**Background**

A regional grid operator needs a compact prefabricated box substation that turns a 10 kV supply into 400 V for housing estates and small works. It arrives complete, is craned onto a prepared plinth and is worked from outside. It stands among houses, so planners want the look of a small garden building with a pitched roof.

**Goals**

- 500 kVA, 10/0.4 kV, 50 Hz.
- Four outgoing circuits of at least 200 A each, and at least 60 kvar of compensation at 400 V.
- Full load at 40 °C outdoors, with the enclosure in temperature class 20 K, even if the auxiliary supply has failed.
- Low-voltage staff must not enter rooms with 10 kV equipment. Bare 10 kV parts may be reached only when earthed.
- The transformer can be exchanged with the roof in place.
- Switching by hand with at most 250 N.
- Outer doors open square to the wall or further, and stay open in wind.

**Constraints**

- Plinth 2,300 x 3,600 mm over a cable trench, with four M16 anchor bolts at 3,000 x 2,216 mm. All cables rise from the trench.
- Overall at most 3.0 m wide, 4.5 m long and 3.1 m high.
- At most 6.5 t ready for service, lifted by a crane with an equalising spreader frame.
- 12 kV equipment class: 75 kV impulse, 20 kA for 2 s.
- IEC 62271-202, IP33, -25 to +40 °C, 2.5 kPa on the roof.
- Any insulating liquid that leaks stays inside the station, in full.
- 200 stations a year.

The maker is a mid-sized switchgear and transformer builder with machining, woodworking, winding, resin-casting, sheet-metal, welding and painting shops. Its suppliers offer castings, forgings, extrusions, mouldings, ceramics, rubber and catalogue electrical equipment.

# The design

**What the plinth leaves**

The currents come first: 500,000/(√3 × 400) = 722 A on the low side and 29 A at 10 kV. The low side wants short, thick bars. The high side wants distance and locks.

The plinth sets the body at 2,300 x 3,600 mm. My first layout puts three rooms in a row. The 10 kV cubicles with a gas duct behind them reach 1,382 mm in from the front gable, and a low-voltage board at the rear takes 732 mm. That leaves 1,486 mm for the transformer, but the tray that catches its oil is 1,560 mm deep. The board would also fill the gable that I want for air. So the 10 kV room and the low-voltage room stand side by side at the front, and the transformer lies across the rear. Each room has its own doors: 1,400 mm in the gable, 1,680 mm for the board, and 1,600 mm on both sides of the transformer.

For the house I weigh concrete. Floor, roof and closed walls come to about 32 m². At 80 mm and 2.4 t/m³ that is 6.1 t before any equipment, so it loses against the 6.5 t limit. I take a welded channel base 120 mm high, folded posts of 2.5 mm and wall and door trays of 2 mm. At 200 a year, laser cutting and folding need no press tools. The walls' outer sheet is galvanised, because paint doesn't reach the laps under the cladding. Pine slats of 95 x 20 mm give the garden-house look. Most have their ends in folded channels, and all are screwed from behind, so none can be unscrewed from the street.

The base is lifted by four sliding pins of 45 mm in S355. The transformer puts more than half of the mass on the rear pair, so I reckon with 30% on one pin: 0.3 × 5,400 × 9.81 = 15.9 kN. With the sling against the collar, 160 mm from the tube's mouth, the stress is 15,900 × 160/8,946 = 284 MPa.

**Full load on a hot day**

A dry transformer would save the tray, but outdoor air and damp would pass over its windings. I choose a sealed oil tank. The LV foil is 400 x 0.7 mm, so 722/280 = 2.6 A/mm². The HV wire of 2.8 mm carries 16.7 A at 2.7 A/mm². The corrugated walls have 68 fins with about 23 m² of surface for 5.83 kW of losses.

Three low and three high louvres of 600 x 600 mm in the rear wall let the room cool without power. I estimate 18 K, still to be tested. Two fans in the ceiling help. At an estimated 1,200 m³/h they alone would carry the heat at 5,830/402 = 14.5 K. A third fan airs the low-voltage room, with its inlet hidden behind the lying slats of the doors.

The tank holds 473 litres. The welded tray holds 490 litres round the rails.

**Dead and earthed before the door opens**

A 29 A feeder doesn't need a circuit breaker with a relay. A load switch with three 50 A fuses protects the transformer, and a second switch takes the supply. Both are three-position switches: closed, open, earthed. Their blade tips run on a radius of 95 mm and stop 60 degrees apart, so an open gap is less than 95 mm. In air, 75 kV needs about 120 mm. I therefore seal the switch in cast epoxy shells filled with SF6, and it fits a cubicle 500 mm wide. The shells, rotors and posts are cast round their metal pieces, which saves bolted joints in the gas wall.

The hand must not set the contact speed. Closing winds a torsion spring while a pawl holds the blades back, and the pawl is lifted at the end of the stroke. The same stroke charges the opening spring, which a trip pawl holds. A knob lets it go, and on the transformer's switch also a blown fuse's striker or a coil. Earthing needs a separate plunger to be unlocked and pulled.

A cable door opens only with its switch earthed. Behind the transformer's outer doors stand mesh gates with trapped-key locks. Their key comes free only at the earthed feeder switch, and three forks then also earth the transformer's side of the fuses.

On the low side, bars of 40 x 10 mm carry 722 A at 1.8 A/mm². They lead to an 800 A main breaker and five 250 A breakers, one of them for the capacitors. Three capacitors rated 30 kvar at 450 V give 3 × 30 × (400/450)² = 71 kvar at 400 V. Breakers, fuses, meters, capacitors, fans, louvres and cable terminations are bought.

**A roof that goes on last**

With its lifting ears the low-voltage board is 1,970 mm high, and a doorway is 1,946 mm clear. It has to come in from above, so the roof is a separate unit. It is welded, painted, tiled and wired on trestles. Four tapered pins find the corner posts and eight M10 bolts hold it from inside.

The deck is 2 mm steel on purlins. Its widest clear span is 334 mm: 0.0025 × 334²/8/0.667 = 52 MPa. A purlin spans 870 mm: 0.85 × 870²/8/1,180 = 68 MPa.

Clay tiles would add about half a tonne and could crack on the road. I thermoform ASA sheets, ten to a roof and all from one tool. Holes of 12 mm round 4.8 mm screws leave 7.2 mm of play, and over 50 K a sheet grows by about 0.00009 × 50 × 1,462 = 6.6 mm between its farthest screws. Some grades of ASA grow by 0.00011, which makes 8.0 mm, so the holes must be 14 mm wide. The screws end in battens, so none pierces the deck.

**Order of assembly**

Weld the base, tray and walls; paint; fit the slats. Build the transformer and slide it in sideways. Lower the cubicles and the board, bolt them down, and fit cables and bars. Hang the gates and doors. Crane on the roof, connect its earth lead and plug in the fans.

**Check against the brief**

- Rating 500 kVA: sized as above; to be type-tested, like the whole station, to IEC 62271-202.
- Outgoing circuits: met for the breakers, four of 250 A; missed at their terminals, whose bores of 8 mm are too narrow for a single copper core that carries 200 A. The breakers need terminals for cores of 95 mm² or more. Compensation: met, 71 kvar.
- Class 20 K without auxiliary power: to be tested; estimate 18 K. At 40 °C outdoors that puts air of about 58 °C round the transformer, and its oil and winding temperatures at full load must be worked out for that.
- Separate rooms: met. 10 kV parts reached only when earthed: the lock chain sees to it at the doors, but 88 mm stay open above each mesh gate, and whether an arm comes too near the bushings there is to be tested. A fixed strip of mesh behind the gate must close the gap to just under the door stays, which swing in above it.
- Transformer exchange: met. It is 940 mm wide and passes at least 1,330 mm between the gate posts, once lifted over the tray's edge, which stands 17 mm above the rails.
- Hand force: to be tested; estimate 200 N.
- Outer doors: met for the angle, 95 degrees. A pocket in each stay holds them; how much wind it bears is to be tested.
- Plinth: met. The base is 2,280 x 3,580 mm with holes over the four bolts, and the floor has openings to the trench under the incoming cubicle and the low-voltage board.
- Size: met, 2.70 x 4.00 x 2.76 m.
- Mass: 5.4 t estimated, within the limit; to be weighed.
- Lifting: to be load-tested. With the equalising spreader the pins stay below yield, but with little reserve for a jerk. If two pins took everything they would yield. They must be 60 mm thick, in wider tubes and with wider collars, since the present ones of 60 mm would let a sling slip off: 15,900 × 160/21,206 = 120 MPa, or 240 MPa if two carry all.
- 75 kV impulse: to be tested.
- 20 kA for 2 s: missed. The switch's earth comb is 25 x 7 mm: 175 × 143/√2 = 17.7 kA, and its 70 mm² earth lead carries 7.1 kA. The 35 mm² supply cables carry only 3.5 kA for that time. To last 2 s, supply cables, comb, stem, earth lead and cubicle earth bar each need 20,000 × √2/143 = 198 mm² of copper, and the cables larger glands.
- Roof load: met for deck and purlins; the trusses' open panels are to be load-tested.
- IP33: the 2 mm mesh stops the 2.5 mm probe; rain is to be tested.
- -25 to +40 °C: to be tested.
- Leaking oil: missed at the worst. Cool oil fits on a level plinth with 17 litres to spare. A tilt of about 10 mm over the tray's length uses that up, and oil that is 50 K warmer has swollen by 473 × 0.00075 × 50 = 18 litres. The tray's edge must rise by 20 mm, for 2.03 × 1.55 × 20 = 63 litres more; the transformer is then lifted over 37 mm to pass it.
- 200 a year: not shown. The folded sheet needs no press tools, but the hours that a station takes in each shop must be reckoned against four stations a week.

Some weak spots stay open. I claim no internal-arc class without a test, although arc gas is led down into the trench. People switch in front of it, so the test must come before delivery. Each switch holds about 0.2 kg of SF6, which some markets no longer admit. The buyer has yet to say whether his does; if it bars the gas, the switch must be redesigned for another one. The doors' hinge edges pass the jambs with 0.3 mm, so thick paint would rub; the 4 mm gap there must grow to 5 mm. The eye-bolt bosses in the roof lift the roof only. Someone may still hang the whole station on them, so shear-head screws must close them once the roof is on.

**Pins, earth path and tray still too small**

The model that follows has none of these changes yet. The terminals need only a different order, but they too hold up its release, like all the others and the arc test.

design.py (build123d, millimetres) builds the pieces and their assembly, and ends with product, the parts list, where each made piece names the folder of its shop programs. Its other words: bodies: what moves as one, the first standing still; joins: how the copies of a body hold; joints: a tree, each at 0 in the pose drawn; flexible: thin and springy; stops: copies that meet at the end of a range; loops: pins that close a linkage; followers: pushed along until they touch; springs: their two ends; order: each copy with the way it comes from, and how far; show: about six seconds of the product at work; stands: false if it is held, hung or bolted down; mounted: what a wall, door or bench holds; carries: the load of its use; yearly: how many are made in a year; spec: the ratings, loads, sizes and flows of such a product; drives: what moves each axis; harnesses: wires and cables with their ends, holds and runs, cut to length; fills: oil, gas, sand, potting or vacuum in a vessel, not drawn. Part 1 of 9:

FILE: design.py
"""Compact prefabricated box substation, 500 kVA, 10/0.4 kV, in a slatted house with a tiled roof."""

from itertools import product as combinations_of
from math import acos, atan2, cos, degrees, hypot, radians, sin, sqrt, tan

from build123d import *


def row(count, pitch, middle=0):
    """Evenly spaced places about a middle."""
    return [middle + (k - (count - 1) / 2) * pitch for k in range(count)]


def grid(*rows):
    return list(combinations_of(*rows))


# ---- Sizes: standard parts
PITCH = {5: 0.8, 6: 1, 8: 1.25, 10: 1.5, 12: 1.75, 16: 2, 20: 1.5, 24: 2, 30: 2, 40: 1.5, 48: 2}
FLANGE_BOLT = {6: (10, 6.6, 14.2), 8: (13, 8.1, 18), 10: (15, 9.2, 22.3), 12: (16, 11.5, 26.6), 16: (21, 14.4, 35)}  # DIN 6921: flats, head, flange
FLANGE_NUT = {6: (10, 6, 14.2), 8: (13, 8, 17.9), 10: (15, 10, 21.8), 12: (18, 12, 26), 16: (24, 16, 34.5)}  # DIN 6923: flats, height, flange
CLEAR = {5: 5.5, 6: 6.6, 8: 9, 10: 11, 12: 13.5, 16: 18}
EDGE = 0.5  # chamfer on turned ends
SHOULDER_D, SHOULDER_L, GUIDE_SHOULDER_L, SHOULDER_HOLE = 8, 5, 8, 8.3  # DIN 923 M6
CLINCH_BODY, CLINCH_SHANK = (11, 4), (8.7, 0.9)  # self-clinching nut M6
SCREW_D, SCREW_PILOT, SCREW_HOLE = 4.2, 3, 4.5
STUD_FLANGE, STUD_L, STUD_GRIP = (25, 5), 14, 1.5  # earth stud M6: the lug lies between its flange and its washer
ROOFING_D, ROOFING_PILOT, ROOFING_HOLE, ROOFING_WASHER, TILE_SCREW_L = 4.8, 3.8, 12, 25, 25
TRIM_HOLE, TRIM_WASHER, SEALING_WASHER_T = 11, 19, 3  # sheet that is screwed to the welded roof floats by 3 each way
CEILING_HOLE, CEILING_WASHER = 12, (22, 2)  # on screws M6
HINGE_D, HINGE_L, HINGE_PIN, HINGE_OFF, HINGE_BESIDE, HINGE_LIFT = 14, 80, 8, 12, 9, 28  # weld-on hinge: its axis off the frame and beside the door
INNER_DOOR_DEPTH, INNER_DOOR_T, INNER_DOOR_BEND, INNER_DOOR_FACE, CABINET_T = 20, 1.5, 2, -21, 2
LATCH_HOLE, LATCH_FLATS, LATCH_IN, LATCH_REACH, LATCH_GRIP = 22.5, 20.2, 66, 45, 23.2  # quarter-turn latch: cut-out, place from the door's edge, tongue
STRIKE_L, STRIKE_H, STRIKE_DROP = 18, 70, 18  # the tongue of a lifted door passes over it

# ---- Sizes: base. The front gable lies on y = 0, the ridge on x = 0
WIDTH, LENGTH, WALL_H = 2300, 3600, 2150
BASE_H, BASE_FLANGE, BASE_T, BASE_INSET = 120, 55, 6, 10
BASE_W, BASE_L = WIDTH - 2 * BASE_INSET, LENGTH - 2 * BASE_INSET
FLOOR_T = 3
FLOOR_Z = BASE_H + FLOOR_T
EAVES_Z = FLOOR_Z + WALL_H
ANCHOR_SPAN, ANCHOR_IN, COPE_R = 3000, 32, 16
COPE = (2 * (BASE_FLANGE + COPE_R), 3 * COPE_R)  # the cutter's sweep at each corner of a cross member
COPE_SPOTS = grid(row(2, BASE_W), [0], row(2, BASE_H - 2 * BASE_T + COPE[1], BASE_H / 2))
LIFT_FROM_END, LIFT_D, LIFT_OUT, COLLAR_D, COLLAR_T = 640, 45, 52, 60, 10
LIFT_L, LIFT_IN, LIFT_TRAVEL, LIFT_FLAT = 480, 30, 150, 18
LIFT_TUBE_D, LIFT_TUBE_T, LIFT_TUBE_PROUD, LIFT_TUBE_HOLE, LIFT_SCREW_IN = 70, 12, 2, 70.4, 290
LIFT_SPIGOT, LIFT_SPIGOT_L, LIFT_LEAD = 30, 4, 3  # it centres the collar for welding
LIFT_FLAT_Z = row(2, LIFT_TRAVEL + 8, LIFT_IN - LIFT_OUT - LIFT_SCREW_IN - LIFT_TRAVEL / 2)
EARTH_BOSS_D, EARTH_BOSS_H = 35, 25
GRID_PAD, GRID_PAD_LAND, GRID_PAD_FROM_END = (80, 70, 5), (40, 10), 300  # takes the strap to the site's earth grid

# ---- Sizes: walls. In a wall's coordinates x runs to the right, y inward, and z up from the ground
FRAME_T, POST, PIER, REBATE, STOP_LIP = 2.5, 60, 200, 42, 32
SILL_Z, LINTEL_Z = 160, 2170
LIP_GAP = 1.2  # between the stop lips of post and sill or lintel; it is welded over and ground flush
MV_DOORWAY, LV_DOORWAY = 1400, 1680
TRAFO_DOORWAY = LENGTH - 2 * POST - PIER - LV_DOORWAY
GABLE_PANEL, SIDE_PANEL, REAR_PANEL = WIDTH - 2 * POST - MV_DOORWAY, LV_DOORWAY / 2, (WIDTH - 2 * POST) / 3
MV_X, LV_Y, PIER_Y = POST + MV_DOORWAY / 2 - WIDTH / 2, POST + LV_DOORWAY / 2, POST + LV_DOORWAY + PIER / 2
TRAFO_Y = LENGTH - POST - TRAFO_DOORWAY / 2
SKIN_T, LINER_T, PANEL_DEPTH, PANEL_BEND = 2, 1, 36, 2.5
REAR_VENT, REAR_VENT_Z = (600, 600), (500, 1830)  # 0.5 m2 free below and above: 18 K at full load with the fans stopped
ROOM_VENT, SIDE_VENT_Z, DOOR_SLOT, DOOR_SLOT_PITCH = (520, 330), (386, 1900), (508, 60), 131  # the slots of an LV leaf lie behind its lying slats
VENT_RIM, LOUVRE_T, LOUVRE_PITCH = 20, 2, 31
DEFLECTOR_OUT, DEFLECTOR_Z, DEFLECTOR_SCREWS = 175, (2160, 2190, 2250), 500  # its lip, heel and top
PARTITION_X, PARTITION_Y, PARTITION_FLANGE = 340, 1870, 30

# ---- Sizes: doors
LEAF_DEPTH, LEAF_GAP, MEETING_GAP, THRUST_T, LEAF_OPEN = 32, 4, 3, 3, 95
LEAF_Z = (SILL_Z + THRUST_T, LINTEL_Z - LEAF_GAP)
PIVOT_IN, PIVOT_D, PIVOT_HOLE, BOSS_D, BOSS_H = 13, 10, 10.5, 16, 20
PIVOT_BLOCK_X, PIVOT_BLOCK_Y = (-41, 9), (-9, 16)  # from the pivot
PIN_D, PIN_L, PIN_LEAD, PIN_HEAD_D, PIN_HEAD_H = PIVOT_D - 0.2, 47, 1.5, 15, 4
SEAL_IN, SEAL_W, SEAL_T = PIVOT_IN, 14, 13  # squeezed by 23% at the pivots and by 19% at the lock
LOCK_X, LOCK_Z, LOCK_W, LOCK_H, LOCK_FLANGE, LOCK_COVER_H = 108, 1160, 85, 190, 3, 140
LOCK_WELL, LOCK_SCREWS, SPINDLE_D, SPINDLE_SQUARE = (70, 170), 130, 14, 9
LOCK_HINGE = (LOCK_X, -8, LOCK_Z + 82)
LINK_T, ROD_Y, ROD_W, ROD_T, CRANK_R, ROD_BITE, TONGUE = 4, 44.8, 25, 6, 32, 16, 100
LOCK_CAM_Y, GUIDE_IN, GUIDE_L, GUIDE_TAPPED = ROD_Y + ROD_T + 0.2, 62, 41, 15
ROD_TIPS = {1: LINTEL_Z - STOP_LIP + ROD_BITE, -1: SILL_Z + STOP_LIP - ROD_BITE}
ASTRAGAL_T, ASTRAGAL_LAP, KEEPER_T, KEEPER_H = FRAME_T, 30, 1.5, ROD_T
STAY_Z, STAY_W, STAY_ON_LEAF, STAY_ON_LINTEL, STAY_EYE, STAY_POCKET = 2126, 28, 200, 330, 26, (14, 2)
STAY_BRACKET, STAY_NOSE = (140, 6), (12, 16)  # width and thickness under the lintel, and on the leaf
BOND_IN, LEAF_BOND_Z, LINTEL_BOND_Z = 44, 1930, LINTEL_Z - STOP_LIP / 2 - FRAME_T  # earth studs: from the pivot, and their heights

# ---- Sizes: cladding
SLAT_W, SLAT_T, SLAT_EDGE = 95, 20, 3
SLAT_END = 3.5  # a slat's end, from its rail's outside: the end grain stays off the rail's floor
SIDE_FIELD, NARROW_FIELD, WIDE_FIELD, PIER_FIELD = (5, 137), (4, 141), (5, 141), (1, 0)  # slats and their pitch
DOOR_FIELD = {MV_DOORWAY: NARROW_FIELD, LV_DOORWAY: SIDE_FIELD, TRAFO_DOORWAY: SIDE_FIELD}
RAIL_T, RAIL_FRONT, RAIL_BACK, RAIL_PAST, SHORT_RAIL = 1.5, 24, 50, 25, 140
RAIL_Z, LOCK_GAP_Z, FOOT_Z, TOP_SLAT_Z = (615, 2158), (1002, 1310), (168, 604), (LINTEL_Z, 2252)
LYING_Z, LYING_PITCH, LYING_PAST = 386, 138, 28
REAR_RAIL_Z, SLAT_RELIEF, SLAT_LAND = (820, 1510), 10, 60  # between the rear louvres; the hollow behind a vent slat
SLAT_SCREW, SLAT_PILOT, SLAT_SCREW_IN, DRIVER_HOLE = (3.5, 18), (2.2, 16.5), 42, 12  # from behind, so far from a rail's outside; the hole in liner and wool
LYING_SCREW_OFF, LOCK_RAIL_OFF = 25, 14.5  # from a slat's middle line
SIGN_Z, SIGN_T, WARNING_SIGN, RATING_SIGN, GABLE_SIGN = 2000, 1, (240, 160), (300, 160), (330, 175)
SIGN_X, RATING_X = {MV_DOORWAY: 270, LV_DOORWAY: 290, TRAFO_DOORWAY: 400}, -530  # from the middle of the doorway
SIGN_NAIL, SIGN_NAIL_HEAD, SIGN_NAIL_HOLE, SIGN_NAIL_IN = (2, 16), (6, 2), 3, 7

# ---- Sizes: roof. In a slope's coordinates x runs down it, from -SLOPE_L to the eaves at 0, and z stands square to it
OVERHANG, RISE, FASCIA_H, ROOF_T = 155, 320, 85, 2
ROOF_HALF, ROOF_L = WIDTH / 2 + OVERHANG, LENGTH + 2 * (OVERHANG - ROOF_T)
SLOPE, SLOPE_L = degrees(atan2(RISE, ROOF_HALF)), hypot(RISE, ROOF_HALF)
DECK_Z = FASCIA_H - ROOF_T
BARGE_H, BARGE_DEPTH, BARGE_LIP, TRIM_T, CAP_W, CAP_LIP, CAP_SPLAY, CAP_PAST = 158, 45, 15, 1.5, 115, 25, 12, 8
CAP_SCREWS = row(4, 380, -680)
GABLE_SLAT_Z, GABLE_SLAT_L, GABLE_SIGN_Z = (102, 248), (2300, 1150), 204
GABLE_SCREW_X, GABLE_NAIL_X = ((200, 750), (200,)), 155  # from behind, one line a board, so that it can swell
TILE_T, TILE_PITCH, TILE_H, TILE_R, TILE_CREST, TILE_VALLEY, TILE_WAVES, TILE_PAST = 3, 219, 35, 55, 20, 30, 4, 12
CREST_Y, CREST_Z = [10 - LENGTH / 2 + k * TILE_PITCH for k in range(18)], FASCIA_H + TILE_H + TILE_T
SHEET_Y = [y - TILE_PITCH for y in CREST_Y[::TILE_WAVES]]  # each sheet's first crest, which covers the last one of the sheet before
TILE_SPAN, VERGE_GAP, NEST = (-60, TILE_WAVES * TILE_PITCH + 35), 6, (1.5, 6.5)  # laps of 95; the covered crest is narrower at its shoulder and foot
FIRST_TILE_SPAN, LAST_TILE_SPAN = (VERGE_GAP - ROOF_L / 2 - SHEET_Y[0], TILE_SPAN[1]), (TILE_SPAN[0], ROOF_L / 2 - VERGE_GAP - SHEET_Y[-1])
COURSE, COURSE_STEP, COURSE_FALL, FIRST_STEP, COURSES = 270, 10, 160, 230, 4
TILE_SCREWS, RIDGE_SCREW, BATTEN_Y = (-120, -730), -1290, CREST_Y[:1] + CREST_Y[1::2]  # a batten lies under the verges' crests and every second one
BATTEN_X, BATTEN_W, BATTEN_T, BATTEN_R = (RIDGE_SCREW - 25, TILE_SCREWS[0] + 25), 15, 2, 3
RIDGE_W, RIDGE_SEAT, RIDGE_FILLER_X, RIDGE_FILLER_SQUEEZE = 170, CREST_Z + 3, row(2, 25, RIDGE_SCREW), 1

# ---- Sizes: roof frame, ceilings and air ways
TRUSS_T, TRUSS_PITCH, TRUSS_FOOT, TRUSS_TIE, TRUSS_CHORD, TRUSS_POST, TRUSS_HEEL = 3, 870, 70, 45, 75, 100, -30
TRUSS_Y, BAY_Y = row(5, TRUSS_PITCH), row(4, TRUSS_PITCH)
PURLIN, PURLIN_X, RIDGE_BAR = 40, row(3, 340, -650), (5, 50)
WALL_PLATE_X, WALL_PLATE_H = (1050, 1170), 40
ROOF_BOLT_IN, ROOF_BOLT_SPAN, ROOF_FLOAT, ROOF_NUT, ROOF_NUT_T = 25, 1180, 6, 50, 10  # from the wall's face; about the middle of each side bay
ROOF_BOLT_X, ROOF_BOLT_HOLE = WIDTH / 2 - ROOF_BOLT_IN, 10 + 2 * ROOF_FLOAT
ROOF_PIN_D, ROOF_PIN_L, ROOF_PIN_TIP, ROOF_PIN_TAPER, ROOF_PIN_SPIGOT = 45, 70, 15, 45, (16, 10)  # it finds a corner post from 20 aside, and leaves 5 of play
ROOF_PIN_X, ROOF_PIN_Y = (WIDTH - POST) / 2, row(2, LENGTH - POST)
EYE_BOSS_D, EYE_BOSS_L, EYE_BOSS_TAPPED, GUSSET_T, GUSSET_H = 35, 145, 36, 6, 100  # for eye bolts DIN 580 M16
EYE_X = PURLIN_X[1] + GUSSET_T / 2
CEILING_HALF, CEILING_GAP, CEILING_SCREW_IN, CEILING_SCREW_X, ROOF_WOOL_T = WIDTH / 2 - POST, 3, 15, row(6, 400), 50
WEEP, WEEP_IN = (2, 30), 25
SCREEN, SCREEN_T, SCREEN_OUT, SCREEN_PITCH, SCREEN_WINDOW, SCREEN_SCREWS = (690, 130), 1, 80, 700, (300, 90), (330, 60)
FAN_PLATE, FAN_T, FAN_BOLTS, FAN_D, FAN_BORE, FAN_RING, FAN_CUT, FAN_HUB, FAN_BOX = 370, 1.5, 320, 250, 254, 80, 262, 92, (70, 40)
LV_FAN_X = 700
FAN_SPOTS, FAN_RIB, FAN_RIB_PITCH = [(-450, BAY_Y[3], 0), (450, BAY_Y[3], 0), (LV_FAN_X, BAY_Y[1], 0)], 25, 380
BAY_CLEAR = TRUSS_PITCH - TRUSS_FOOT - 10
ROOF_EARTH_X, ROOF_EARTH_HOLE, CEILING_BOND_L = 820, 50, 170

# ---- Sizes: where the equipment stands
MV_Y, MV_W, MV_D, MV_H = 200, 500, 900, 1850
FEEDER_X, INCOMER_X = row(2, MV_W, -510)
LV_FRONT, LV_W, LV_D, LV_H = 1020, 520, 600, 1900
RAIL_GAUGE = 660
MV_POLE_Y, MV_POLE_PITCH = 530, 210
MV_FLOOR_HOLE, LV_FLOOR_HOLE, LV_CABLES_IN = (200, 560), (380, 160), 140
MV_FEET, LV_FEET = [(-170, 80), (170, 80)], [(-740, 70), (740, 70)]
LINK_Z, LINK_LANE_X, LINK_LANE_PITCH, LINK_WINDOW = 1880, 610, 90, (320, 100)
LAMP_Z, LAMP_SCREWS, MV_LAMP_Y, LV_LAMP_X, TRAFO_LAMP_X = 2120, 200, 620, 700, -100
SENSOR_X, SENSOR_Z, SENSOR_H, SENSOR_SCREWS = -470, 2080, 50, 60
LOOM_Z, GROMMET_HOLE, MV_GROMMET_Y, TRAFO_GROMMET_X, BOARD_GROMMET, BOARD_MV_GROMMET = 2210, 40, 850, 400, (120, 230), (20, 230)
HV_PASS_Z, HV_PASS_PITCH, GLAND_HOLE, HV_CABLE_D = 1950, 100, 40.4, 24

# ---- Sizes: transformer, from the middle of the tank's floor; low voltage toward -y
TRAY, TRAY_T, TRAY_RAIL, TRAY_RAIL_L = (2040, 1560, 160), 3, (140, 60, 6), 1940  # the tray holds 490 litres, more than the tank
SKID, SKID_L, TANK_FLOOR_T = (100, 48, 5), 760, 6
TRAFO_Z = FLOOR_Z + TRAY_T + TRAY_RAIL[0] + SKID[1] + TANK_FLOOR_T
TANK_L, TANK_W, TANK_H = 1180, 480, 980
FIN_T, FIN_GAP, FIN_PITCH, FIN_RIM, LONG_FINS, END_FINS = 1.5, 7, 45, 75, (25, 230), (9, 130)  # count and depth; they swell by 34 litres at 0.3 bar, 7% of the oil
OIL_LITRES = 473  # sealed full at 35 C, 393.5 round core and coils and 79.5 in the fins: the oil stands up the filler pipe, in the gauge
RIM_W, RIM_LIP, RIM_T, LID_T, LID_BOLTS = 55, 3, 15, 8, (7, 4)
GASKET_OUT, GASKET, GASKET_GROOVE = 12, (12, 5), (18, 4)  # from the wall; width and height: the lid stops on the rim, with the gasket squeezed by a fifth
LID_Z = TANK_H + RIM_T + LID_T
CORE_STEPS = [(180, 60), (160, 102), (135, 132), (100, 160), (60, 180)]  # width and stack of each packet, in a circle of 190
CORE_HALF, LIMB_PITCH, YOKE_PITCH, CORE_FOOT_H, CORE_FOOT_X = 90, 360, 650, 30, 330
YOKE_Z = (CORE_FOOT_H + CORE_HALF, CORE_FOOT_H + CORE_HALF + YOKE_PITCH)
PAD_T, CLAMP_T, CLAMP_FLANGE, CLAMP_L, CLAMP_BOLT_X, TIE_Y = 3, 5, 65, 1060, 490, 132
COIL_H, END_RING_T = 400, 35
COIL_Z = YOKE_Z[0] + CORE_HALF + END_RING_T
FORMER, LV_COIL, BARRIER, HV_COIL = (198, 190.5), (250, 198), (268, 258), (344, 278)  # outside and bore
LV_DUCT, HV_DUCT, STICKS, STICK_W = (228, 220), (314, 306), 8, 10  # oil rises through these, and on both sides of the barrier
BAR_W, BAR_T, LEAD_T, LEAD_X, LEAD_TOP, LINE_LEAD_Y, STAR_LEAD_Y = 40, 10, 8, 24, 760, -215, -186
LV_BUSHINGS, LV_BUSHING_Y, LV_BUSHING_HOLE, STEM_D = row(4, 150), -130, 56, 30  # EN 50386, 1 kV 1250 A: n, a, b, c
BUSHING_PLATE, BUSHING_PLATE_R = (580, 130), 20
LV_PORCELAIN_D, LV_UPPER_H, LV_LOWER_H, STEM_COLLAR, SEAT_T, FLAG_Z, FLAG_H, FLAG_T = 90, 70, 45, 12, 3, 91, 130, 12
RISER_Z = LID_Z - LID_T - LV_LOWER_H - STEM_COLLAR
HV_BUSHINGS, HV_BUSHING_Y, HV_BUSHING_HOLE, HV_STUD_CIRCLE = row(3, 300), 130, 74, 123  # EN 50180, 12 kV 250 A
HV_FLANGE_H, HV_PORCELAIN_Z, HV_CLAMP_T, HV_CAP_H = 20, (-75, 250), 6, 25
HV_LEAD_Y, HV_LEAD_SPREAD, TAP_LANES, LEAD_CLEAT_T, TAP_SWITCH_R, TAP_SWITCH_Z = 190, 95, (-450, -150, 150), 15, 55, (-110, -30)
DRAIN_SOCKET, DRAIN_HOLE, FILLER, FILLER_THREAD = (30, 20, 25), 18, (60, 44), (48, 28)
POCKET_HEAD, POCKET_STEM, POCKET_BORE, POCKET_THREAD = (35, 25), (22, 70), (12, 87), (20, 21)  # diameter and length
HV_CAP_D, HV_CAP_R, HV_STEM_HEAD, HV_STEM_TOP, HV_STEM_THREAD = 60, 10, (22, 8), HV_PORCELAIN_Z[1] + 60, 70
STEM_COLLAR_D, STEM_FOOT, STEM_TOP, STEM_THREAD, FLAG_W, FLAG_BOSS, FLAG_BORE = 55, 30, FLAG_Z + 32, 58, 50, 45, 39
LV_TURNS, LV_FOIL, HV_TURNS, HV_WIRE = 25, 0.7, 1083 + 54, 2.8
OIL_WAY, OIL_WAYS, LEAD_WAY, CORE_FOOT = (30, 12), row(3, 360 / STICKS), (2 * LEAD_X + BAR_W + 10, 27), (60, 2 * TIE_Y + 70)
RUBBER_T = SEAT_T + 0.5  # the bushings' gaskets and seals before they are squeezed
LV_GASKET, LV_SEAL, HV_GASKET, HV_SEAL, LID_LUG_T, HANGER_W = (LV_PORCELAIN_D, LV_BUSHING_HOLE), (52, STEM_D + 0.2), (108, 70), (50, 12.2), 12, 60
TAP_SPOT, FILLER_SPOT, POCKET_SPOT, LUG_X, DRAIN_Z, FILLER_H = (-380, -40), (520, 170), (400, -170), 540, 38, 200
HV_LUG_Z, SCREEN_STUD = LID_Z + 2 * SEAT_T + HV_PORCELAIN_Z[1] + HV_CAP_H + FLANGE_NUT[12][1], (90, 225)  # the stud for a cable's screen: beside its bushing, and its y

# ---- Sizes: MV cubicles, from the middle of the front's foot, y inward
CUBICLE_FLANGE, DOOR_EDGE, BULKHEAD_Y, BULKHEAD_T, SHELF_Z, DECK_T, STRAP_T = 35, 18, 168, 3, 1110, 6, 4
CUBICLE_INSIDE, CUBICLE_TOP_H, SHELF_LIP, PLINTH_H = MV_W / 2 - CABINET_T, 25, 25, 100
EAR_D, EAR_HOLE, EAR_IN = 70, 28, 120  # lifting ears on the sides, also of the LV board
CABLE_DOOR_W, CABLE_DOOR_SWINGS = MV_W - 2 * DOOR_EDGE, {"feeder": 94, "incomer": 140}
POLES = row(3, MV_POLE_PITCH, MV_POLE_Y)
CABLE_DOOR_Z, COVER_Z, PANE, PANE_Z, PULL_SPOT, CABLE_LATCH_Z = (95, 1105), (1112, 1846), (200, 110), 880, (180, 720), 500
SWITCH_Z, SHELL_R, SHELL_WALL, SHELL_Y, SHELL_END, SHELL_FLANGE, SHELL_FLANGE_T = 1350, 132, 12, (200, 860), 24, 165, 16
GAS_LITRES = 25.8  # SF6 in each switch, at 0.4 bar gauge
TOWER_H, TERMINAL_H, CONTACT_D, JAW_T, JAW_R, BLADE, BLADE_SET = 230, 245, 25, 8, (75, 108), (30, 4, 190), 3
SWITCH_STEP, ROTOR_D, JOURNAL_D, SHAFT_D, SHAFT_SQUARE, SHAFT_SEAL, SHAFT_SEAL_IN, JOURNAL_IN = 60, 50, 30, 25, 17, (40, 7), 10, 13
BUS_WINDOW, END_COVER_SCREWS, MV_BAR_T, TERMINAL_X, TERMINAL_DROP = (710, 280), 310, 8, 37, 65
EARTH_STEM_Y, EARTH_STEM_R, EARTH_STEM_D, EARTH_STEM_TAPPED, COMB_BACK = MV_POLE_Y - MV_POLE_PITCH / 2, SHELL_R + 8, 16, 17, 7
HORN_SPAN, JAW_LEAD, SHAFT_ROOT = (82, 98 + SWITCH_STEP), 2, 50
FRONT_PLATE_Y, PLATE_T, CAM_Y, CAM_T, CAM_R, CAM_ROOT, CAM_CREST, ROLLER_D = 41, 5, 70, 10, 70, 46, 4, 22
DETENT_ARM, PILLAR_D, PILLAR_JOURNAL, PILLAR_SPOTS, HUB_D = 110, 16, 12, [(75, -50), (190, 60)], 40
PILLAR_L, STOP_R, STOP_D, STOP_SPIGOT = BULKHEAD_Y - FRONT_PLATE_Y - PLATE_T, 35, 20, (14, PLATE_T + 0.2)
SWITCH_SPRING, TRIP_SPRING = (33, 5.5, 31, 224), (18, 1.8, 10, 48)  # they pull: outside, wire, coils, free length over the hooks
LUG_EYE, DETENT_EYE, PAWL_EYE, LUG_T, LUG_ROOT = (12, 6, 18), (18, 8, 21), (11, 5, 14), 3, 36  # the eyes for their hooks: width, hole, reach
BOLT_ROD_D, BOLT_Y, INTERLOCK_LIFT, INTERLOCK_KNOB_Z, PLATE_FOOT_Z = 12, 74, 18, -200, -80
HASP_Z, HASP_X, HASP_HOOK = 1075, (-17, 25), 8
CATCH_W, CATCH_Y, CATCH_SWING = 16, FRONT_PLATE_Y - 0.7 - LINK_T, 3.5
HASP_SHIFT = BOLT_ROD_D / 2 + 3 + HASP_HOOK  # it takes the hasp of a lifted door off the bolt
SQUARE_BORE, DETENT_Y, DETENT_W, DETENT_SWING, NOTCH_ANGLE = SHAFT_SQUARE + 0.2, CAM_Y - CAM_T - 1.8, 30, 13, 2 * SWITCH_STEP - 90
HUB_Y, HUB_BORE, HUB_SQUARE_L, HUB_SLOT = -62, 25, 24, (28, 18.5)
LEVER_Y, LEVER_LEAN, LEVER_D, LEVER_L, LEVER_TIP, LEVER_SPOT, LEVER_HOLDER_H = -42, 10, 22, 540, (18, 45), (140, 900), 150  # 200 N at the grip
LATCH_ROLLER_D, TRIP_PROP, TRIP_SWING, PAWL_Y, PAWL_T, PAWL_W, PAWL_TAIL = 16, 200, 5.5, 82, 8, 20, 65
TRIP_SHAFT_D, TRIP_JOURNAL, TRIP_HUB, TRIP_PIN_D, PAWL_PIN_ANGLE, FINGER_T, STRIKER_GAP = 20, 14, 36, 4, 45, 10, 2
TRIP_SHAFT_Y, TRIP_JOURNAL_L, DETENT_SLEEVE = (FRONT_PLATE_Y + PLATE_T + 0.5, MV_D - 0.5), 10, (PILLAR_D, PILLAR_JOURNAL + 0.2, 12)
BOLT_ROD_Z, ROD_LEAD, PANE_T, PULL_W = (HASP_Z - SWITCH_Z - 10, -CAM_R - 0.5), 2, 5, 20
INTERLOCK_KNOB, TRIP_KNOB = (BOLT_Y - BOLT_ROD_D / 2, BOLT_ROD_D - 2), (PAWL_Y, PAWL_T + 2)  # the shoulder's depth behind the front, and the stud's length
KNOB_D, KNOB_STEM, KNOB_NECK, KNOB_OUT, KNOB_RELIEF = 16, 10, 9, 27, (4.6, 2)
GAS_SPOT, GAS_PORT_Y, GAS_PORT_D, GAS_PORT_BORE, GAUGE_D, SENSE_SPOT = (-45, 100), 30, 18, 10, 40, (-195, -60)
RATCHET_Y, RATCHET_T, RATCHET_R, RATCHET_SPAN, TOOTH_ANGLE = 159, 8, (52, 60), (75, 225), 148  # root and rim; the closing pawl drops behind the tooth at 58 degrees
DRIVE_END, DRIVE_PILOT, LOBE_SPAN = RATCHET_Y - 0.5, (10, 16), (92, 112)  # the lobe lifts that pawl 2 degrees before the cam is latched closed
DOG_D, DOG_L, DOG_R, DOG_ANGLES, BLADE_LAG = 12, 26, 40, (85, 190), 56  # the closing spring's pins, in the cam and in the ratchet
CLOSING_WIRE, CLOSING_R, CLOSING_PITCH, CLOSING_TURNS, CLOSING_LEG, CLOSING_Y, CLOSING_SET = 6, 19, 6.4, 9, 38, 87, 80  # 16 N m at rest, 28 wound: 21 J
PROP_T, PROP_BOSS, PROP_BORE, PROP_SLEEVE = 15, 32, PILLAR_D + 0.2, (20, 17, 83.5)  # the closing pawl
SELECTOR_R, SELECTOR_ANGLE, SELECTOR_PIN, SELECTOR_THREAD, SELECTOR_STROKE, SELECTOR_KNOB = 64, 200, 16, 24, 12, 33
SELECTOR_BOSS, FLAG_R, FLAG_ANGLE = (35, SELECTOR_THREAD, CAM_Y - FRONT_PLATE_Y - PLATE_T - 0.5), 54, 30
PAWL_HEEL, TRIP_COIL, TRIP_COIL_GAP, TRIP_COIL_SCREWS, PLUNGER_D, COIL_GROMMET_SPOT = 42, (32, 58, 70), 5, 40, 8, (194, 100)
KEY_LOCK_X, KEY_LOCK, KEY_LOCK_SCREWS, KEY_BOLT, KEY_THROW = 48, (60, 34, 20), 40, (12, 5), 14
FUSE_BODY, FUSE_D, FUSE_CAP_D, FUSE_CAP_L = 292, 53, 45, 33  # IEC 60282-1, 12 kV
CLIP_T, CLIP_SET = 0.8, 2.5  # each arm is bent so many degrees further than it sits on the cap
FUSE_Z = SWITCH_Z - TERMINAL_H - TERMINAL_DROP - (FUSE_BODY + FUSE_CAP_L) / 2
POST_H, INSERT_D, INSERT_L, TAPPED = 130, 22, 34, 26
POST_TOP = 2 * FUSE_Z - SWITCH_Z + TERMINAL_H
INDICATOR_SPOT, FEEDER_EXIT_Z, ARRESTER_X, ARRESTER_H = (-100, 1650), 270, 110, 225
ARC_DUCT, ARC_HOOD_X, ARC_HOOD_Z = (410, 280), -209, (660, 1800)  # arc gas goes down behind the cubicles, into the cable trench
RELIEF_Y = MV_Y + MV_D + CABINET_T + ARC_DUCT[1] / 2
RELIEF_WINDOW, RELIEF_PITCH, RELIEF_FLAP, RELIEF_SCREWS = (390, 115), 145, (420, 280, 0.8), row(3, 170)  # its wings fold down at 2.4 kPa
PALM_X, PALM_Z, PALM_CRANK, BEAM_SLOT, BEAM_SLOT_X, SCREEN_STUD_X = 100, POST_TOP + 16, (24, 60, 30), (104, 64), -92, -195  # bare metal keeps 125 from the beam
TERMINATION_L, TERMINATION_D, TERMINATION_SHED, LUG_L, SCREEN_TAIL = 200, 32, 60, 45, 190  # from the middle of the lug's barrel; the screen's braid leaves near its foot
LUG_PALM, LUG_BARREL, LUG_AXIS = (14, 5), (22, 65), HV_CABLE_D / 2  # from the bolt; the barrel is as thick as the cable, and flush with the palm

# ---- Sizes: LV board, from the middle of the front's foot, y inward
CAPACITOR_BAY, OUTGOING_BAY, INCOMING_BAY = row(3, LV_W)
BOARD_HALF, BOARD_TOP_H, MULLION_W = 3 * LV_W / 2, 60, 70
BOARD_DOOR_W, BOARD_DOOR_Z, BOARD_LATCH_Z, METER_Z, METER_PITCH = LV_W - 2 * DOOR_EDGE, (90, 1850), 1000, 1720, 160
BOARD_DOOR_SWINGS = (93, 140, 140)
MOUNT_Y, MOUNT_Z, MOUNT_T, BRACKET_T = 260, (400, 1600), 3, 5
MAIN_CASE, MAIN_PITCH, MAIN_PAD, MAIN_SPOT = (210, 275, 110), 70, (115, 37), (INCOMING_BAY, 95, 1400)  # a pad: from the middle, and from the back
WAY_CASE, WAY_PITCH, WAY_PAD, WAY_BORES, WAY_Y, WAY_Z = (105, 161, 86), 35, (70, 30), (36, 48, 60), 71, 680
MAIN_SCREWS, WAY_SCREWS = [(-35, -75), (-35, 75), (35, -75), (35, 75)], [(-17.5, -50), (17.5, 50)]
WAYS, TOGGLE, TOGGLE_PIVOT, TOGGLE_SWING = [CAPACITOR_BAY, *row(4, 106)], (22, 10, 48), 30, 30
BUS_Z, STANDOFF_H, STANDOFF_X, BRANCH_W, BRANCH_T, BAR_CRANK = (1060, 960, 860), 50, 330, 20, 5, 45
BUS_Y = MOUNT_Y - STANDOFF_H - BAR_T
CT_Z, DROPPER_Z, NEUTRAL_X, NEUTRAL_Z, EARTH_BAR_Z, EARTH_LINK_X, LOW_BAR_FIXING = 1190, 1650, 340, 300, 160, 280, 220
CAN_D, CAN_H, CAN_Y, CAN_PITCH, CAN_SHELF_H = 116, 280, 180, 130, 50
DIN_RAIL_L, DIN_RAIL_H, DIN_SCREWS, MODULE, DIN_RAILS = 400, 7.5, 375, 17.8, [(CAPACITOR_BAY, 480), (OUTGOING_BAY, 1350), (CAPACITOR_BAY, 1280)]
TERMINAL_GROUPS = {"L fans": 3, "L cooling": 2, "L lamps": 3, "L control": 3, "trip": 4, "L heater": 2, "N": 9, "PE": 8}  # bridged terminals: one wire a clamp
TERMINAL_NETS, TERMINAL_W = [net for net, count in TERMINAL_GROUPS.items() for _ in range(count)], 6.2
DEVICES = {"Contactor": ((3, MODULE, 114, 100, 130), grid([0], row(3, CAN_PITCH, 30))),  # poles, their pitch, height, shoulder and depth; each copy's rail and its place along it
           "Branch breaker": ((3, MODULE, 85, 44, 68), grid([0], row(3, CAN_PITCH, -30)) + [(2, 0)]), "Surge protector": ((4, MODULE, 90, 44, 62), [(2, 90)]),
           "Miniature breaker": ((1, MODULE, 85, 44, 68), grid([1], row(3, MODULE, -150))), "Fan thermostat": ((4, MODULE, 90, 44, 60), [(1, -82)]),
           "Terminal block": ((len(TERMINAL_NETS), TERMINAL_W, 70, 36, 40), [(1, 72)])}
TIE_MOUNT_H, DIVIDER_X = 4, -10
MOUNT_FLANGE, BRACKET_LEAST, BRACKET_FOOT, BACK_Z = 30, 250, 25, (PLINTH_H, LV_H - BOARD_TOP_H)
PLATE_EARTHS, DOOR_EARTH = [(-330, 1180), (225, 1235), (120, 440)], (-190, METER_Z + 10)  # studs for the surge protector, the terminals and the strap to the earth bar; on a door
HEATER, HEATER_SCREWS, HEATER_Z = (160, 90, 25), 140, 520
ENTRY_T, ENTRY_RIM, ENTRY_HOLE, ENTRIES, EARTH_ENTRY = 2, 25, 63.4, [(x, 105) for x in row(4, 76, -36)], (-120, 190)
LINK_LANES, LINK_TURNS = row(4, LINK_LANE_PITCH, LINK_LANE_X), row(4, LINK_LANE_PITCH, 2285)  # in the station's x and y: n, a, b, c
FLAG_Y, FLAG_TOP = TRAFO_Y + LV_BUSHING_Y, TRAFO_Z + LID_Z + FLAG_Z + FLAG_H
LINK_PLATE_T, COMB_Y, COMB_HALF, COMB_T, COMB_DROP, COMB_BOLTS = 6, 2500, 280, 15, 75, 300
LINK_BRACKET_HALF, LINK_BRACKET_H, LINK_BRACKET_T = 360, (300, 50), 3  # its height at the wall and at the comb

# ---- Sizes: earthing in the MV cubicles
INDICATOR_EARTH, CABLE_DOOR_EARTH = (-110, BULKHEAD_Y, SWITCH_Z + 400), (-185, INNER_DOOR_FACE + INNER_DOOR_T, 330)
EARTH_RISER_W, EARTH_RISER_TOP = 30, (EARTH_BOSS_H - CUBICLE_INSIDE, MV_FEET[0][1], 950)
DECK_GROMMET, DECK_GROMMET_SPOT = (25, 19), (-210, 230)  # hole and bore
EARTHING_X, EARTHING_Z, EARTHING_SQUARE, EARTHING_JOURNAL, EARTHING_HUB = -200, 800, 16, 12, 32
EARTHING_BEARING_Y, EARTHING_BEARING_FOOT, BRAID_Y = 64, 40, 240
EARTHING_Y = (EARTHING_BEARING_Y + 0.5, MV_D - 0.5)  # the shaft's shoulders
FORK_W, FORK_T, FORK_R, FORK_FLARE, FORK_SET = 20, 5, (205, 222), 6, 3  # its legs flare between these radii
CAM_PIN, CRANK_PIN = (58, 285), (60, -25)  # radius and angle; the cam's pin passes dead centre as the switch opens, and pulls as it earths
CRANK_T, EARTHING_ROD, PIVOT_SCREW, ROD_SLOT_X, ROD_SLOT = 6, (16, 5), (6, 8), -70, (84, 10)  # the screw's shoulder and thread

# ---- Sizes: gates, cable rail and lamps
GATE_W, GATE_Z, GATE_DEPTH, GATE_RIM, GATE_LATCH_Z, GATE_SWING, GATE_POST_PAST = 1400, (210, 2050), 96, 95, 1130, LEAF_OPEN, 10
MESH_PITCH, MESH_WIRE, GATE_SWITCH_X, GATE_SWITCH_Z, GATE_SWITCH_SCREWS = 15, 3, 725, 800, 60
CABLE_RAIL_W, CABLE_RAIL_H = 140, (450, 40)  # its height at the wall and at the tip
CLEAT_Y, CLEAT, CLEAT_BOLTS = 2750, (270, 50, 30), 100  # a half of the cleat
CABLE_STAY_HALF, CABLE_STAY_FOOT, CABLE_STAY_W, TIE_HOLE = 150, 40, 30, 10
HV_RISE_Y, HV_RISE_Z = (MV_Y + MV_D + PARTITION_Y) / 2, (FLOOR_Z + FEEDER_EXIT_Z + HV_PASS_Z) / 2
LACING_L, LACING_W, LACING_T, LACING_OFF, TIE_SPAN, LV_BAR_Y, TRAFO_BAR_X = 900, 16, 3, 20, 700, 1350, -350
CEILING_BARS = [(-450, 2400), (450, 2400), (950, 2900)]
FAN_TIE_Y, FAN_PLUG_Y, FAN_PLUG_Z = 1130, (2030, 2030, 960), 2230  # the fans unplug where the roof parts from the house
MV_HEATER_SPOT, MV_TIE_Z, CUBICLE_TIES = (680, 400), (2050, 1550, 1050, 600), [(-566, 480), (-150, 650)]
COIL_LEAD_X, COIL_LEAD_Z = 220, (300, 170)
BOARD_EARTH = (LV_FRONT - LV_CABLES_IN, MV_Y + MV_D - 30 - BASE_FLANGE / 2, BASE_H / 2)  # on the cross member under the LV board
PARTITION_EARTH = (ROOF_EARTH_X + 220, PARTITION_Y, EAVES_Z - 45)  # takes the roof's earth lead
RAIL_EARTH, TANK_EARTH = (720, TRAFO_Y + RAIL_GAUGE / 2, FLOOR_Z + TRAY_T + TRAY_RAIL[0]), (RAIL_GAUGE / 2 + SKID[0] / 2, TRAFO_Y + RAIL_GAUGE / 2, TRAFO_Z - 24)


# ---- Features

UP = (Align.CENTER, Align.CENTER, Align.MIN)
DOWN = (Align.CENTER, Align.CENTER, Align.MAX)
ORIGIN = (0, 0, 0)
CUT = Mode.SUBTRACT
HALF_TURNS = [Rot(0, 0, 0), Rot(0, 0, 180)]
X, Y, Z = Vector(1, 0, 0), Vector(0, 1, 0), Vector(0, 0, 1)


def polar(radius, angle):
    return radius * cos(radians(angle)), radius * sin(radians(angle))


def facing(point, z_dir, x_dir=None):
    """A place at a point, with its z axis along z_dir."""
    z_dir = Vector(z_dir)
    return Location(Plane(origin=point, x_dir=x_dir or (Y if abs(z_dir.X) > 0.1 else X), z_dir=z_dir))


def folded(points, t, r=None):
    """Section of sheet folded along the points, with the metal to their left and the inside radius r, or one for each bend."""
    radii, corners = r if isinstance(r, list) else [r or t] * len(points), [Vector(*p) for p in points]
    ways = [(b - a).normalized() for a, b in zip(corners, corners[1:])]
    edges, ends = [], []
    for side in (0, t):
        last = corners[0] + Z.cross(ways[0]) * side
        ends.append(last)
        for corner, before, after, inside in zip(corners[1:], ways, ways[1:], radii):
            turn = 1 if before.cross(after).Z > 0 else -1
            reach = inside + t if turn > 0 else inside
            centre = corner - before * reach * tan(radians(before.get_angle(after)) / 2) + Z.cross(before) * turn * reach
            arc = [centre - Z.cross(way) * (turn * reach - side) for way in (before, (before + after).normalized(), after)]
            edges += [Edge.make_line(last, arc[0]), Edge.make_three_point_arc(*arc)]
            last = arc[2]
        ends.append(corners[-1] + Z.cross(ways[-1]) * side)
        edges.append(Edge.make_line(last, ends[-1]))
    return Face(Wire([*edges, Edge.make_line(ends[0], ends[2]), Edge.make_line(ends[1], ends[3])]))


def outline(points):
    return Face(Wire.make_polygon([Vector(*p) for p in points]))


def channel(height, width, wall):
    """Rolled channel section, its back on x = 0 and its foot on y = 0."""
    return outline([(0, 0), (width, 0), (width, wall), (wall, wall), (wall, height - wall), (width, height - wall), (width, height), (0, height)])


def run(section, axis, start, end, mode=Mode.ADD):
    """Extrudes a section along an axis. Its points are (y, z) for X, (x, z) for Y and (x, y) for Z."""
    plane = Plane.YZ if axis is X else Plane.XZ if axis is Y else Plane.XY
    extrude(Pos(axis * start) * (plane * section), amount=end - start, dir=axis, mode=mode)


def block(xs, ys, zs, mode=Mode.ADD):
    """A box between two values of x, y and z."""
    with Locations(tuple(sum(pair) / 2 for pair in (xs, ys, zs))):
        Box(*(abs(b - a) for a, b in (xs, ys, zs)), mode=mode)


def holes(points, d, axis=Z, length=20, mode=CUT):
    """Round holes along an axis, each centred on its point."""
    with Locations(*[facing(p, axis) for p in points]):
        Cylinder(d / 2, length, mode=mode)


def windows(points, width, height, axis=Z, r=3, length=20):
    """Openings with round corners, each centred on its point."""
    with BuildSketch(*[Plane(facing(p, axis)) for p in points], mode=Mode.PRIVATE) as openings:
        RectangleRounded(width, height, r)
    extrude(openings.sketch, amount=length / 2, both=True, mode=CUT)


def turned(points, mode=Mode.ADD):
    """Revolves an outline of (radius, z) about the z axis."""
    revolve(Plane.XZ * outline(points), Axis.Z, mode=mode)


def tray(middle, width, height, depth, t, way=Z, r=None):
    """A sheet with its four edges folded one way and its corners relieved; middle lies on its outer face."""
    with BuildPart(mode=Mode.PRIVATE) as pan:
        for axis, across, along in ((Y, width, height), (X, height, width)):
            section = folded([(-across / 2, depth), (-across / 2, 0), (across / 2, 0), (across / 2, depth)], t, r)
            run(section, axis, *both(along / 2 - t - (r or t)))
    add(facing(middle, way) * pan.part)


def rod(d, start, end, at=(0, 0), mode=Mode.ADD):
    """A cylinder along z between two heights."""
    with Locations((*at, start)):
        Cylinder(d / 2, end - start, align=UP, mode=mode)


def hexagon(flats, start, end, mode=Mode.ADD):
    run(outline([polar(flats / sqrt(3), 60 * k) for k in range(6)]), Z, start, end, mode)


def ring(outside, bore, height):
    with BuildPart() as part:
        rod(outside, 0, height)
        rod(bore, 0, height, mode=CUT)
    return part.part


def boss(outside, bore, height):
    """A turned ring with a lead-in at both mouths."""
    with BuildPart() as part:
        add(ring(outside, bore, height))
        chamfer(part.edges().filter_by(GeomType.CIRCLE).group_by(SortBy.RADIUS)[0], EDGE)
    return part.part


def both(half):
    return -half, half


# ---- Pieces: standard parts

def flange_bolt(d, length):
    flats, head, flange = FLANGE_BOLT[d]
    with BuildPart() as part:
        rod(d, -length, 0)
        rod(flange, 0, d / 5)
        hexagon(flats, 0, head)
    return part.part


def flange_nut(d):
    flats, height, flange = FLANGE_NUT[d]
    with BuildPart() as part:
        rod(flange, 0, d / 5)
        hexagon(flats, 0, height)
        rod(d, 0, height, mode=CUT)
    return part.part


def plain_nut(d, flats, height):
    with BuildPart() as part:
        hexagon(flats, 0, height)
        rod(d, 0, height, mode=CUT)
    return part.part


def tapping_screw(d, length):
    with BuildPart() as part:
        turned([(0, -length), (0.1 * d, -length), (d / 2, 0.8 * d - length), (d / 2, 0), (0.95 * d, 0), (0.95 * d, 0.48 * d), (0.62 * d, 0.83 * d), (0, 0.83 * d)])
        with Locations((0, 0, 0.83 * d)):
            Box(d, d / 5, d / 2, mode=CUT)
            Box(d / 5, d, d / 2, mode=CUT)
    return part.part


def cap_screw(d, length, head, key):
    with BuildPart() as part:
        rod(d, -length, 0)
        rod(head, 0, d)
        hexagon(key, 0.45 * d, d, CUT)
    return part.part


def make_sheet_screw():
    return tapping_screw(SCREW_D, 9.5)


def make_long_sheet_screw():
    return tapping_screw(SCREW_D, 13)


def roofing_screw(length, washer):
    """Its origin lies under its sealing washer."""
    with BuildPart() as part:
        rod(washer, 0, SEALING_WASHER_T)
        add(Pos(0, 0, SEALING_WASHER_T) * tapping_screw(ROOFING_D, length))
    return part.part


def make_trim_screw():
    return roofing_screw(16, TRIM_WASHER)


def make_tile_screw():
    return roofing_screw(TILE_SCREW_L, ROOFING_WASHER)


def make_ridge_screw():
    return roofing_screw(TILE_SCREW_L, TRIM_WASHER)


def make_slat_screw():
    return tapping_screw(*SLAT_SCREW)


def make_ceiling_screw():
    d, t = CEILING_WASHER
    with BuildPart() as part:
        rod(d, 0, t)
        rod(6, t - 12, 0)
        hexagon(10, t, t + 4)
    return part.part


def make_earth_stud():
    """It is welded on with its nut fitted, which keeps the paint off the contact face."""
    (d, seat), (flats, height, washer) = STUD_FLANGE, FLANGE_NUT[6]
    with BuildPart() as part:
        rod(d, 0, seat)
        rod(6, seat, seat + STUD_L)
        rod(washer, seat + STUD_GRIP, seat + STUD_GRIP + 1)
        hexagon(flats, seat + STUD_GRIP, seat + STUD_GRIP + height)
    return part.part


def shoulder_screw(shoulder):
    with BuildPart() as part:
        rod(6, -9, 0)
        rod(SHOULDER_D, 0, shoulder)
        rod(13, shoulder, shoulder + 3.1)
        block(both(7), both(0.8), (shoulder + 1.6, shoulder + 3.1), CUT)
    return part.part


def make_shoulder_screw():
    return shoulder_screw(SHOULDER_L)


def make_guide_screw():
    return shoulder_screw(GUIDE_SHOULDER_L)


def make_screw_m5x10():
    return cap_screw(5, 10, 8.5, 4)


def make_screw_m5x25():
    return cap_screw(5, 25, 8.5, 4)

def make_bolt_m6x10():
    return flange_bolt(6, 10)


def make_bolt_m6x16():
    return flange_bolt(6, 16)


def make_bolt_m6x40():
    return flange_bolt(6, 40)


def make_bolt_m8x12():
    return flange_bolt(8, 12)


def make_bolt_m8x16():
    return flange_bolt(8, 16)


def make_bolt_m8x20():
    return flange_bolt(8, 20)


def make_bolt_m10x16():
    return flange_bolt(10, 16)


def make_bolt_m10x20():
    return flange_bolt(10, 20)


def make_bolt_m10x25():
    return flange_bolt(10, 25)


def make_bolt_m10x30():
    return flange_bolt(10, 30)


def make_bolt_m12x20():
    return flange_bolt(12, 20)


def make_bolt_m12x25():
    return flange_bolt(12, 25)


def make_bolt_m12x30():
    return flange_bolt(12, 30)


def make_bolt_m12x40():
    return flange_bolt(12, 40)


def make_bolt_m16x30():
    return flange_bolt(16, 30)


def make_nut_m8():
    return flange_nut(8)


def make_nut_m10():
    return flange_nut(10)


def make_nut_m12():
    return flange_nut(12)


def make_nut_m16():
    return flange_nut(16)


def make_hinge_pin_half():
    with BuildPart() as part:
        rod(HINGE_D, -HINGE_L / 2, 0)
        fillet(part.edges().sort_by(Axis.Z)[0], 4)
        block(both(5), (0, HINGE_OFF), (5 - HINGE_L / 2, -2))  # weld lip
        rod(HINGE_PIN, 0, HINGE_LIFT - 2)
    return part.part


def make_hinge_socket_half():
    with BuildPart() as part:
        rod(HINGE_D, 0, HINGE_L / 2)
        fillet(part.edges().sort_by(Axis.Z)[-1], 4)
        block((0, HINGE_BESIDE), both(5), (2, HINGE_L / 2 - 5))  # weld lip
        rod(HINGE_PIN + 0.2, 0, HINGE_LIFT, mode=CUT)
    return part.part


def catches(cut_out, sheet, width):
    """Two barbs that snap behind a sheet."""
    for side in both(1):
        edge = side * (cut_out / 2 - 0.6)
        run(outline([(edge, -sheet), (edge + side * 1.2, -sheet), (edge, -sheet - 4)]), Y, *both(width / 2))


def make_latch_body():
    with BuildPart() as part:
        rod(LATCH_HOLE - 0.3, -20, 0)
        block(both(LATCH_FLATS / 2 - 0.1), both(15), (-20, 0), Mode.INTERSECT)
        rod(28, 0, 4)
        catches(LATCH_FLATS, INNER_DOOR_T, 6)
        rod(10.2, -20, 4, mode=CUT)
    return part.part


def make_latch_knob():
    with BuildPart() as part:
        rod(10, -LATCH_GRIP, 4)
        rod(24, 4, 10)
        block(both(3), both(20), (10, 26))
    return part.part


def make_latch_tongue():
    with BuildPart() as part:
        block((-10, LATCH_REACH), both(9), (-LATCH_GRIP - 4, -LATCH_GRIP))
        hexagon(10, -LATCH_GRIP - 8, -LATCH_GRIP)  # its screw
    return part.part


def make_gate_lock_body():
    return make_latch_body()


def make_gate_lock_barrel():
    with BuildPart() as part:
        rod(10, -LATCH_GRIP, 4)
        rod(22, 4, 14)
        block(both(1), both(4), (4, 14), CUT)  # keyway
    return part.part


def make_gate_lock_tongue():
    return make_latch_tongue()


# ---- Pieces: base

def base_channel(length):
    """A mitred channel along x, its web on y = 0."""
    run(channel(BASE_H, BASE_FLANGE, BASE_T), X, *both(length / 2))
    run(outline([(-length / 2, 0), (length / 2, 0), (0, length / 2)]), Z, 0, BASE_H, Mode.INTERSECT)


def make_side_channel():
    with BuildPart() as part:
        base_channel(BASE_L)
        holes([(x, 0, BASE_H / 2) for x in both(LENGTH / 2 - LIFT_FROM_END)], LIFT_TUBE_HOLE, Y)
        holes([(x, ANCHOR_IN, 0) for x in both(ANCHOR_SPAN / 2)], CLEAR[16])  # anchor bolts
        holes([(GRID_PAD_FROM_END - LENGTH / 2, 0, BASE_H / 2)], CLEAR[16], Y)  # clears the earthing bolt's tip
    return part.part


def make_end_channel():
    with BuildPart() as part:
        base_channel(BASE_W)
    return part.part


def make_cross_member():
    with BuildPart() as part:
        run(channel(BASE_H, BASE_FLANGE, BASE_T), X, *both(BASE_W / 2 - BASE_T))
        windows(COPE_SPOTS, *COPE, Y, COPE_R, 3 * BASE_FLANGE)  # coped into the side channels
    return part.part


def make_lifting_tube():
    with BuildPart() as part:
        holes([ORIGIN], LIFT_TUBE_D, X, BASE_W + 2 * LIFT_TUBE_PROUD, Mode.ADD)
        holes([ORIGIN], LIFT_TUBE_D - 2 * LIFT_TUBE_T, X, WIDTH)
        holes([(x, -LIFT_TUBE_D / 2, 0) for x in both(BASE_W / 2 - LIFT_SCREW_IN)], 8, Y, LIFT_TUBE_D)  # stop screws
    return part.part


def make_lifting_pin():
    with BuildPart() as part:
        rod(LIFT_D, -LIFT_L, -COLLAR_T)
        chamfer(part.edges().sort_by(Axis.Z)[0], LIFT_LEAD)
        rod(LIFT_SPIGOT - 0.3, -COLLAR_T, LIFT_SPIGOT_L - COLLAR_T)
        block((LIFT_FLAT, LIFT_D), both(LIFT_D), LIFT_FLAT_Z, CUT)  # the stop screw runs here
    return part.part


def make_lifting_collar():
    with BuildPart() as part:
        rod(COLLAR_D, -COLLAR_T, 0)
        rod(LIFT_SPIGOT, -COLLAR_T, -COLLAR_T / 2, mode=CUT)
    return part.part


def make_earth_boss():
    return boss(EARTH_BOSS_D, 12, EARTH_BOSS_H)


def equipment_feet(z):
    """The bolts of the two cubicles, then those of the LV board."""
    return [(x + dx, MV_Y + y, z) for x in (FEEDER_X, INCOMER_X) for dx, y in MV_FEET] + [(LV_FRONT - y, LV_Y + x, z) for x, y in LV_FEET]


def make_front_floor():
    with BuildPart() as part:
        block(both(WIDTH / 2), (0, PARTITION_Y), (0, FLOOR_T))
        windows([(INCOMER_X, MV_Y + MV_POLE_Y, 0)], *MV_FLOOR_HOLE, r=20)  # supply cable
        windows([(LV_FRONT - LV_CABLES_IN, LV_Y, 0)], *(size + 2 * ENTRY_RIM for size in LV_FLOOR_HOLE[::-1]), r=20)  # outgoing cables
        holes(equipment_feet(0), CLEAR[10])
        windows(grid([INCOMER_X], row(2, RELIEF_PITCH, RELIEF_Y), [0]), *RELIEF_WINDOW, r=10)  # under the arc duct
        holes([(INCOMER_X + x, RELIEF_Y, 0) for x in RELIEF_SCREWS], 5)
    return part.part


def make_relief_flap():
    """It shuts the arc duct against the trench's damp and animals."""
    with BuildPart() as part:
        with BuildSketch():
            RectangleRounded(*RELIEF_FLAP[:2], 10)
        extrude(amount=-RELIEF_FLAP[2])
        holes(grid(RELIEF_SCREWS, [0], [0]), CLEAR[5])
    return part.part
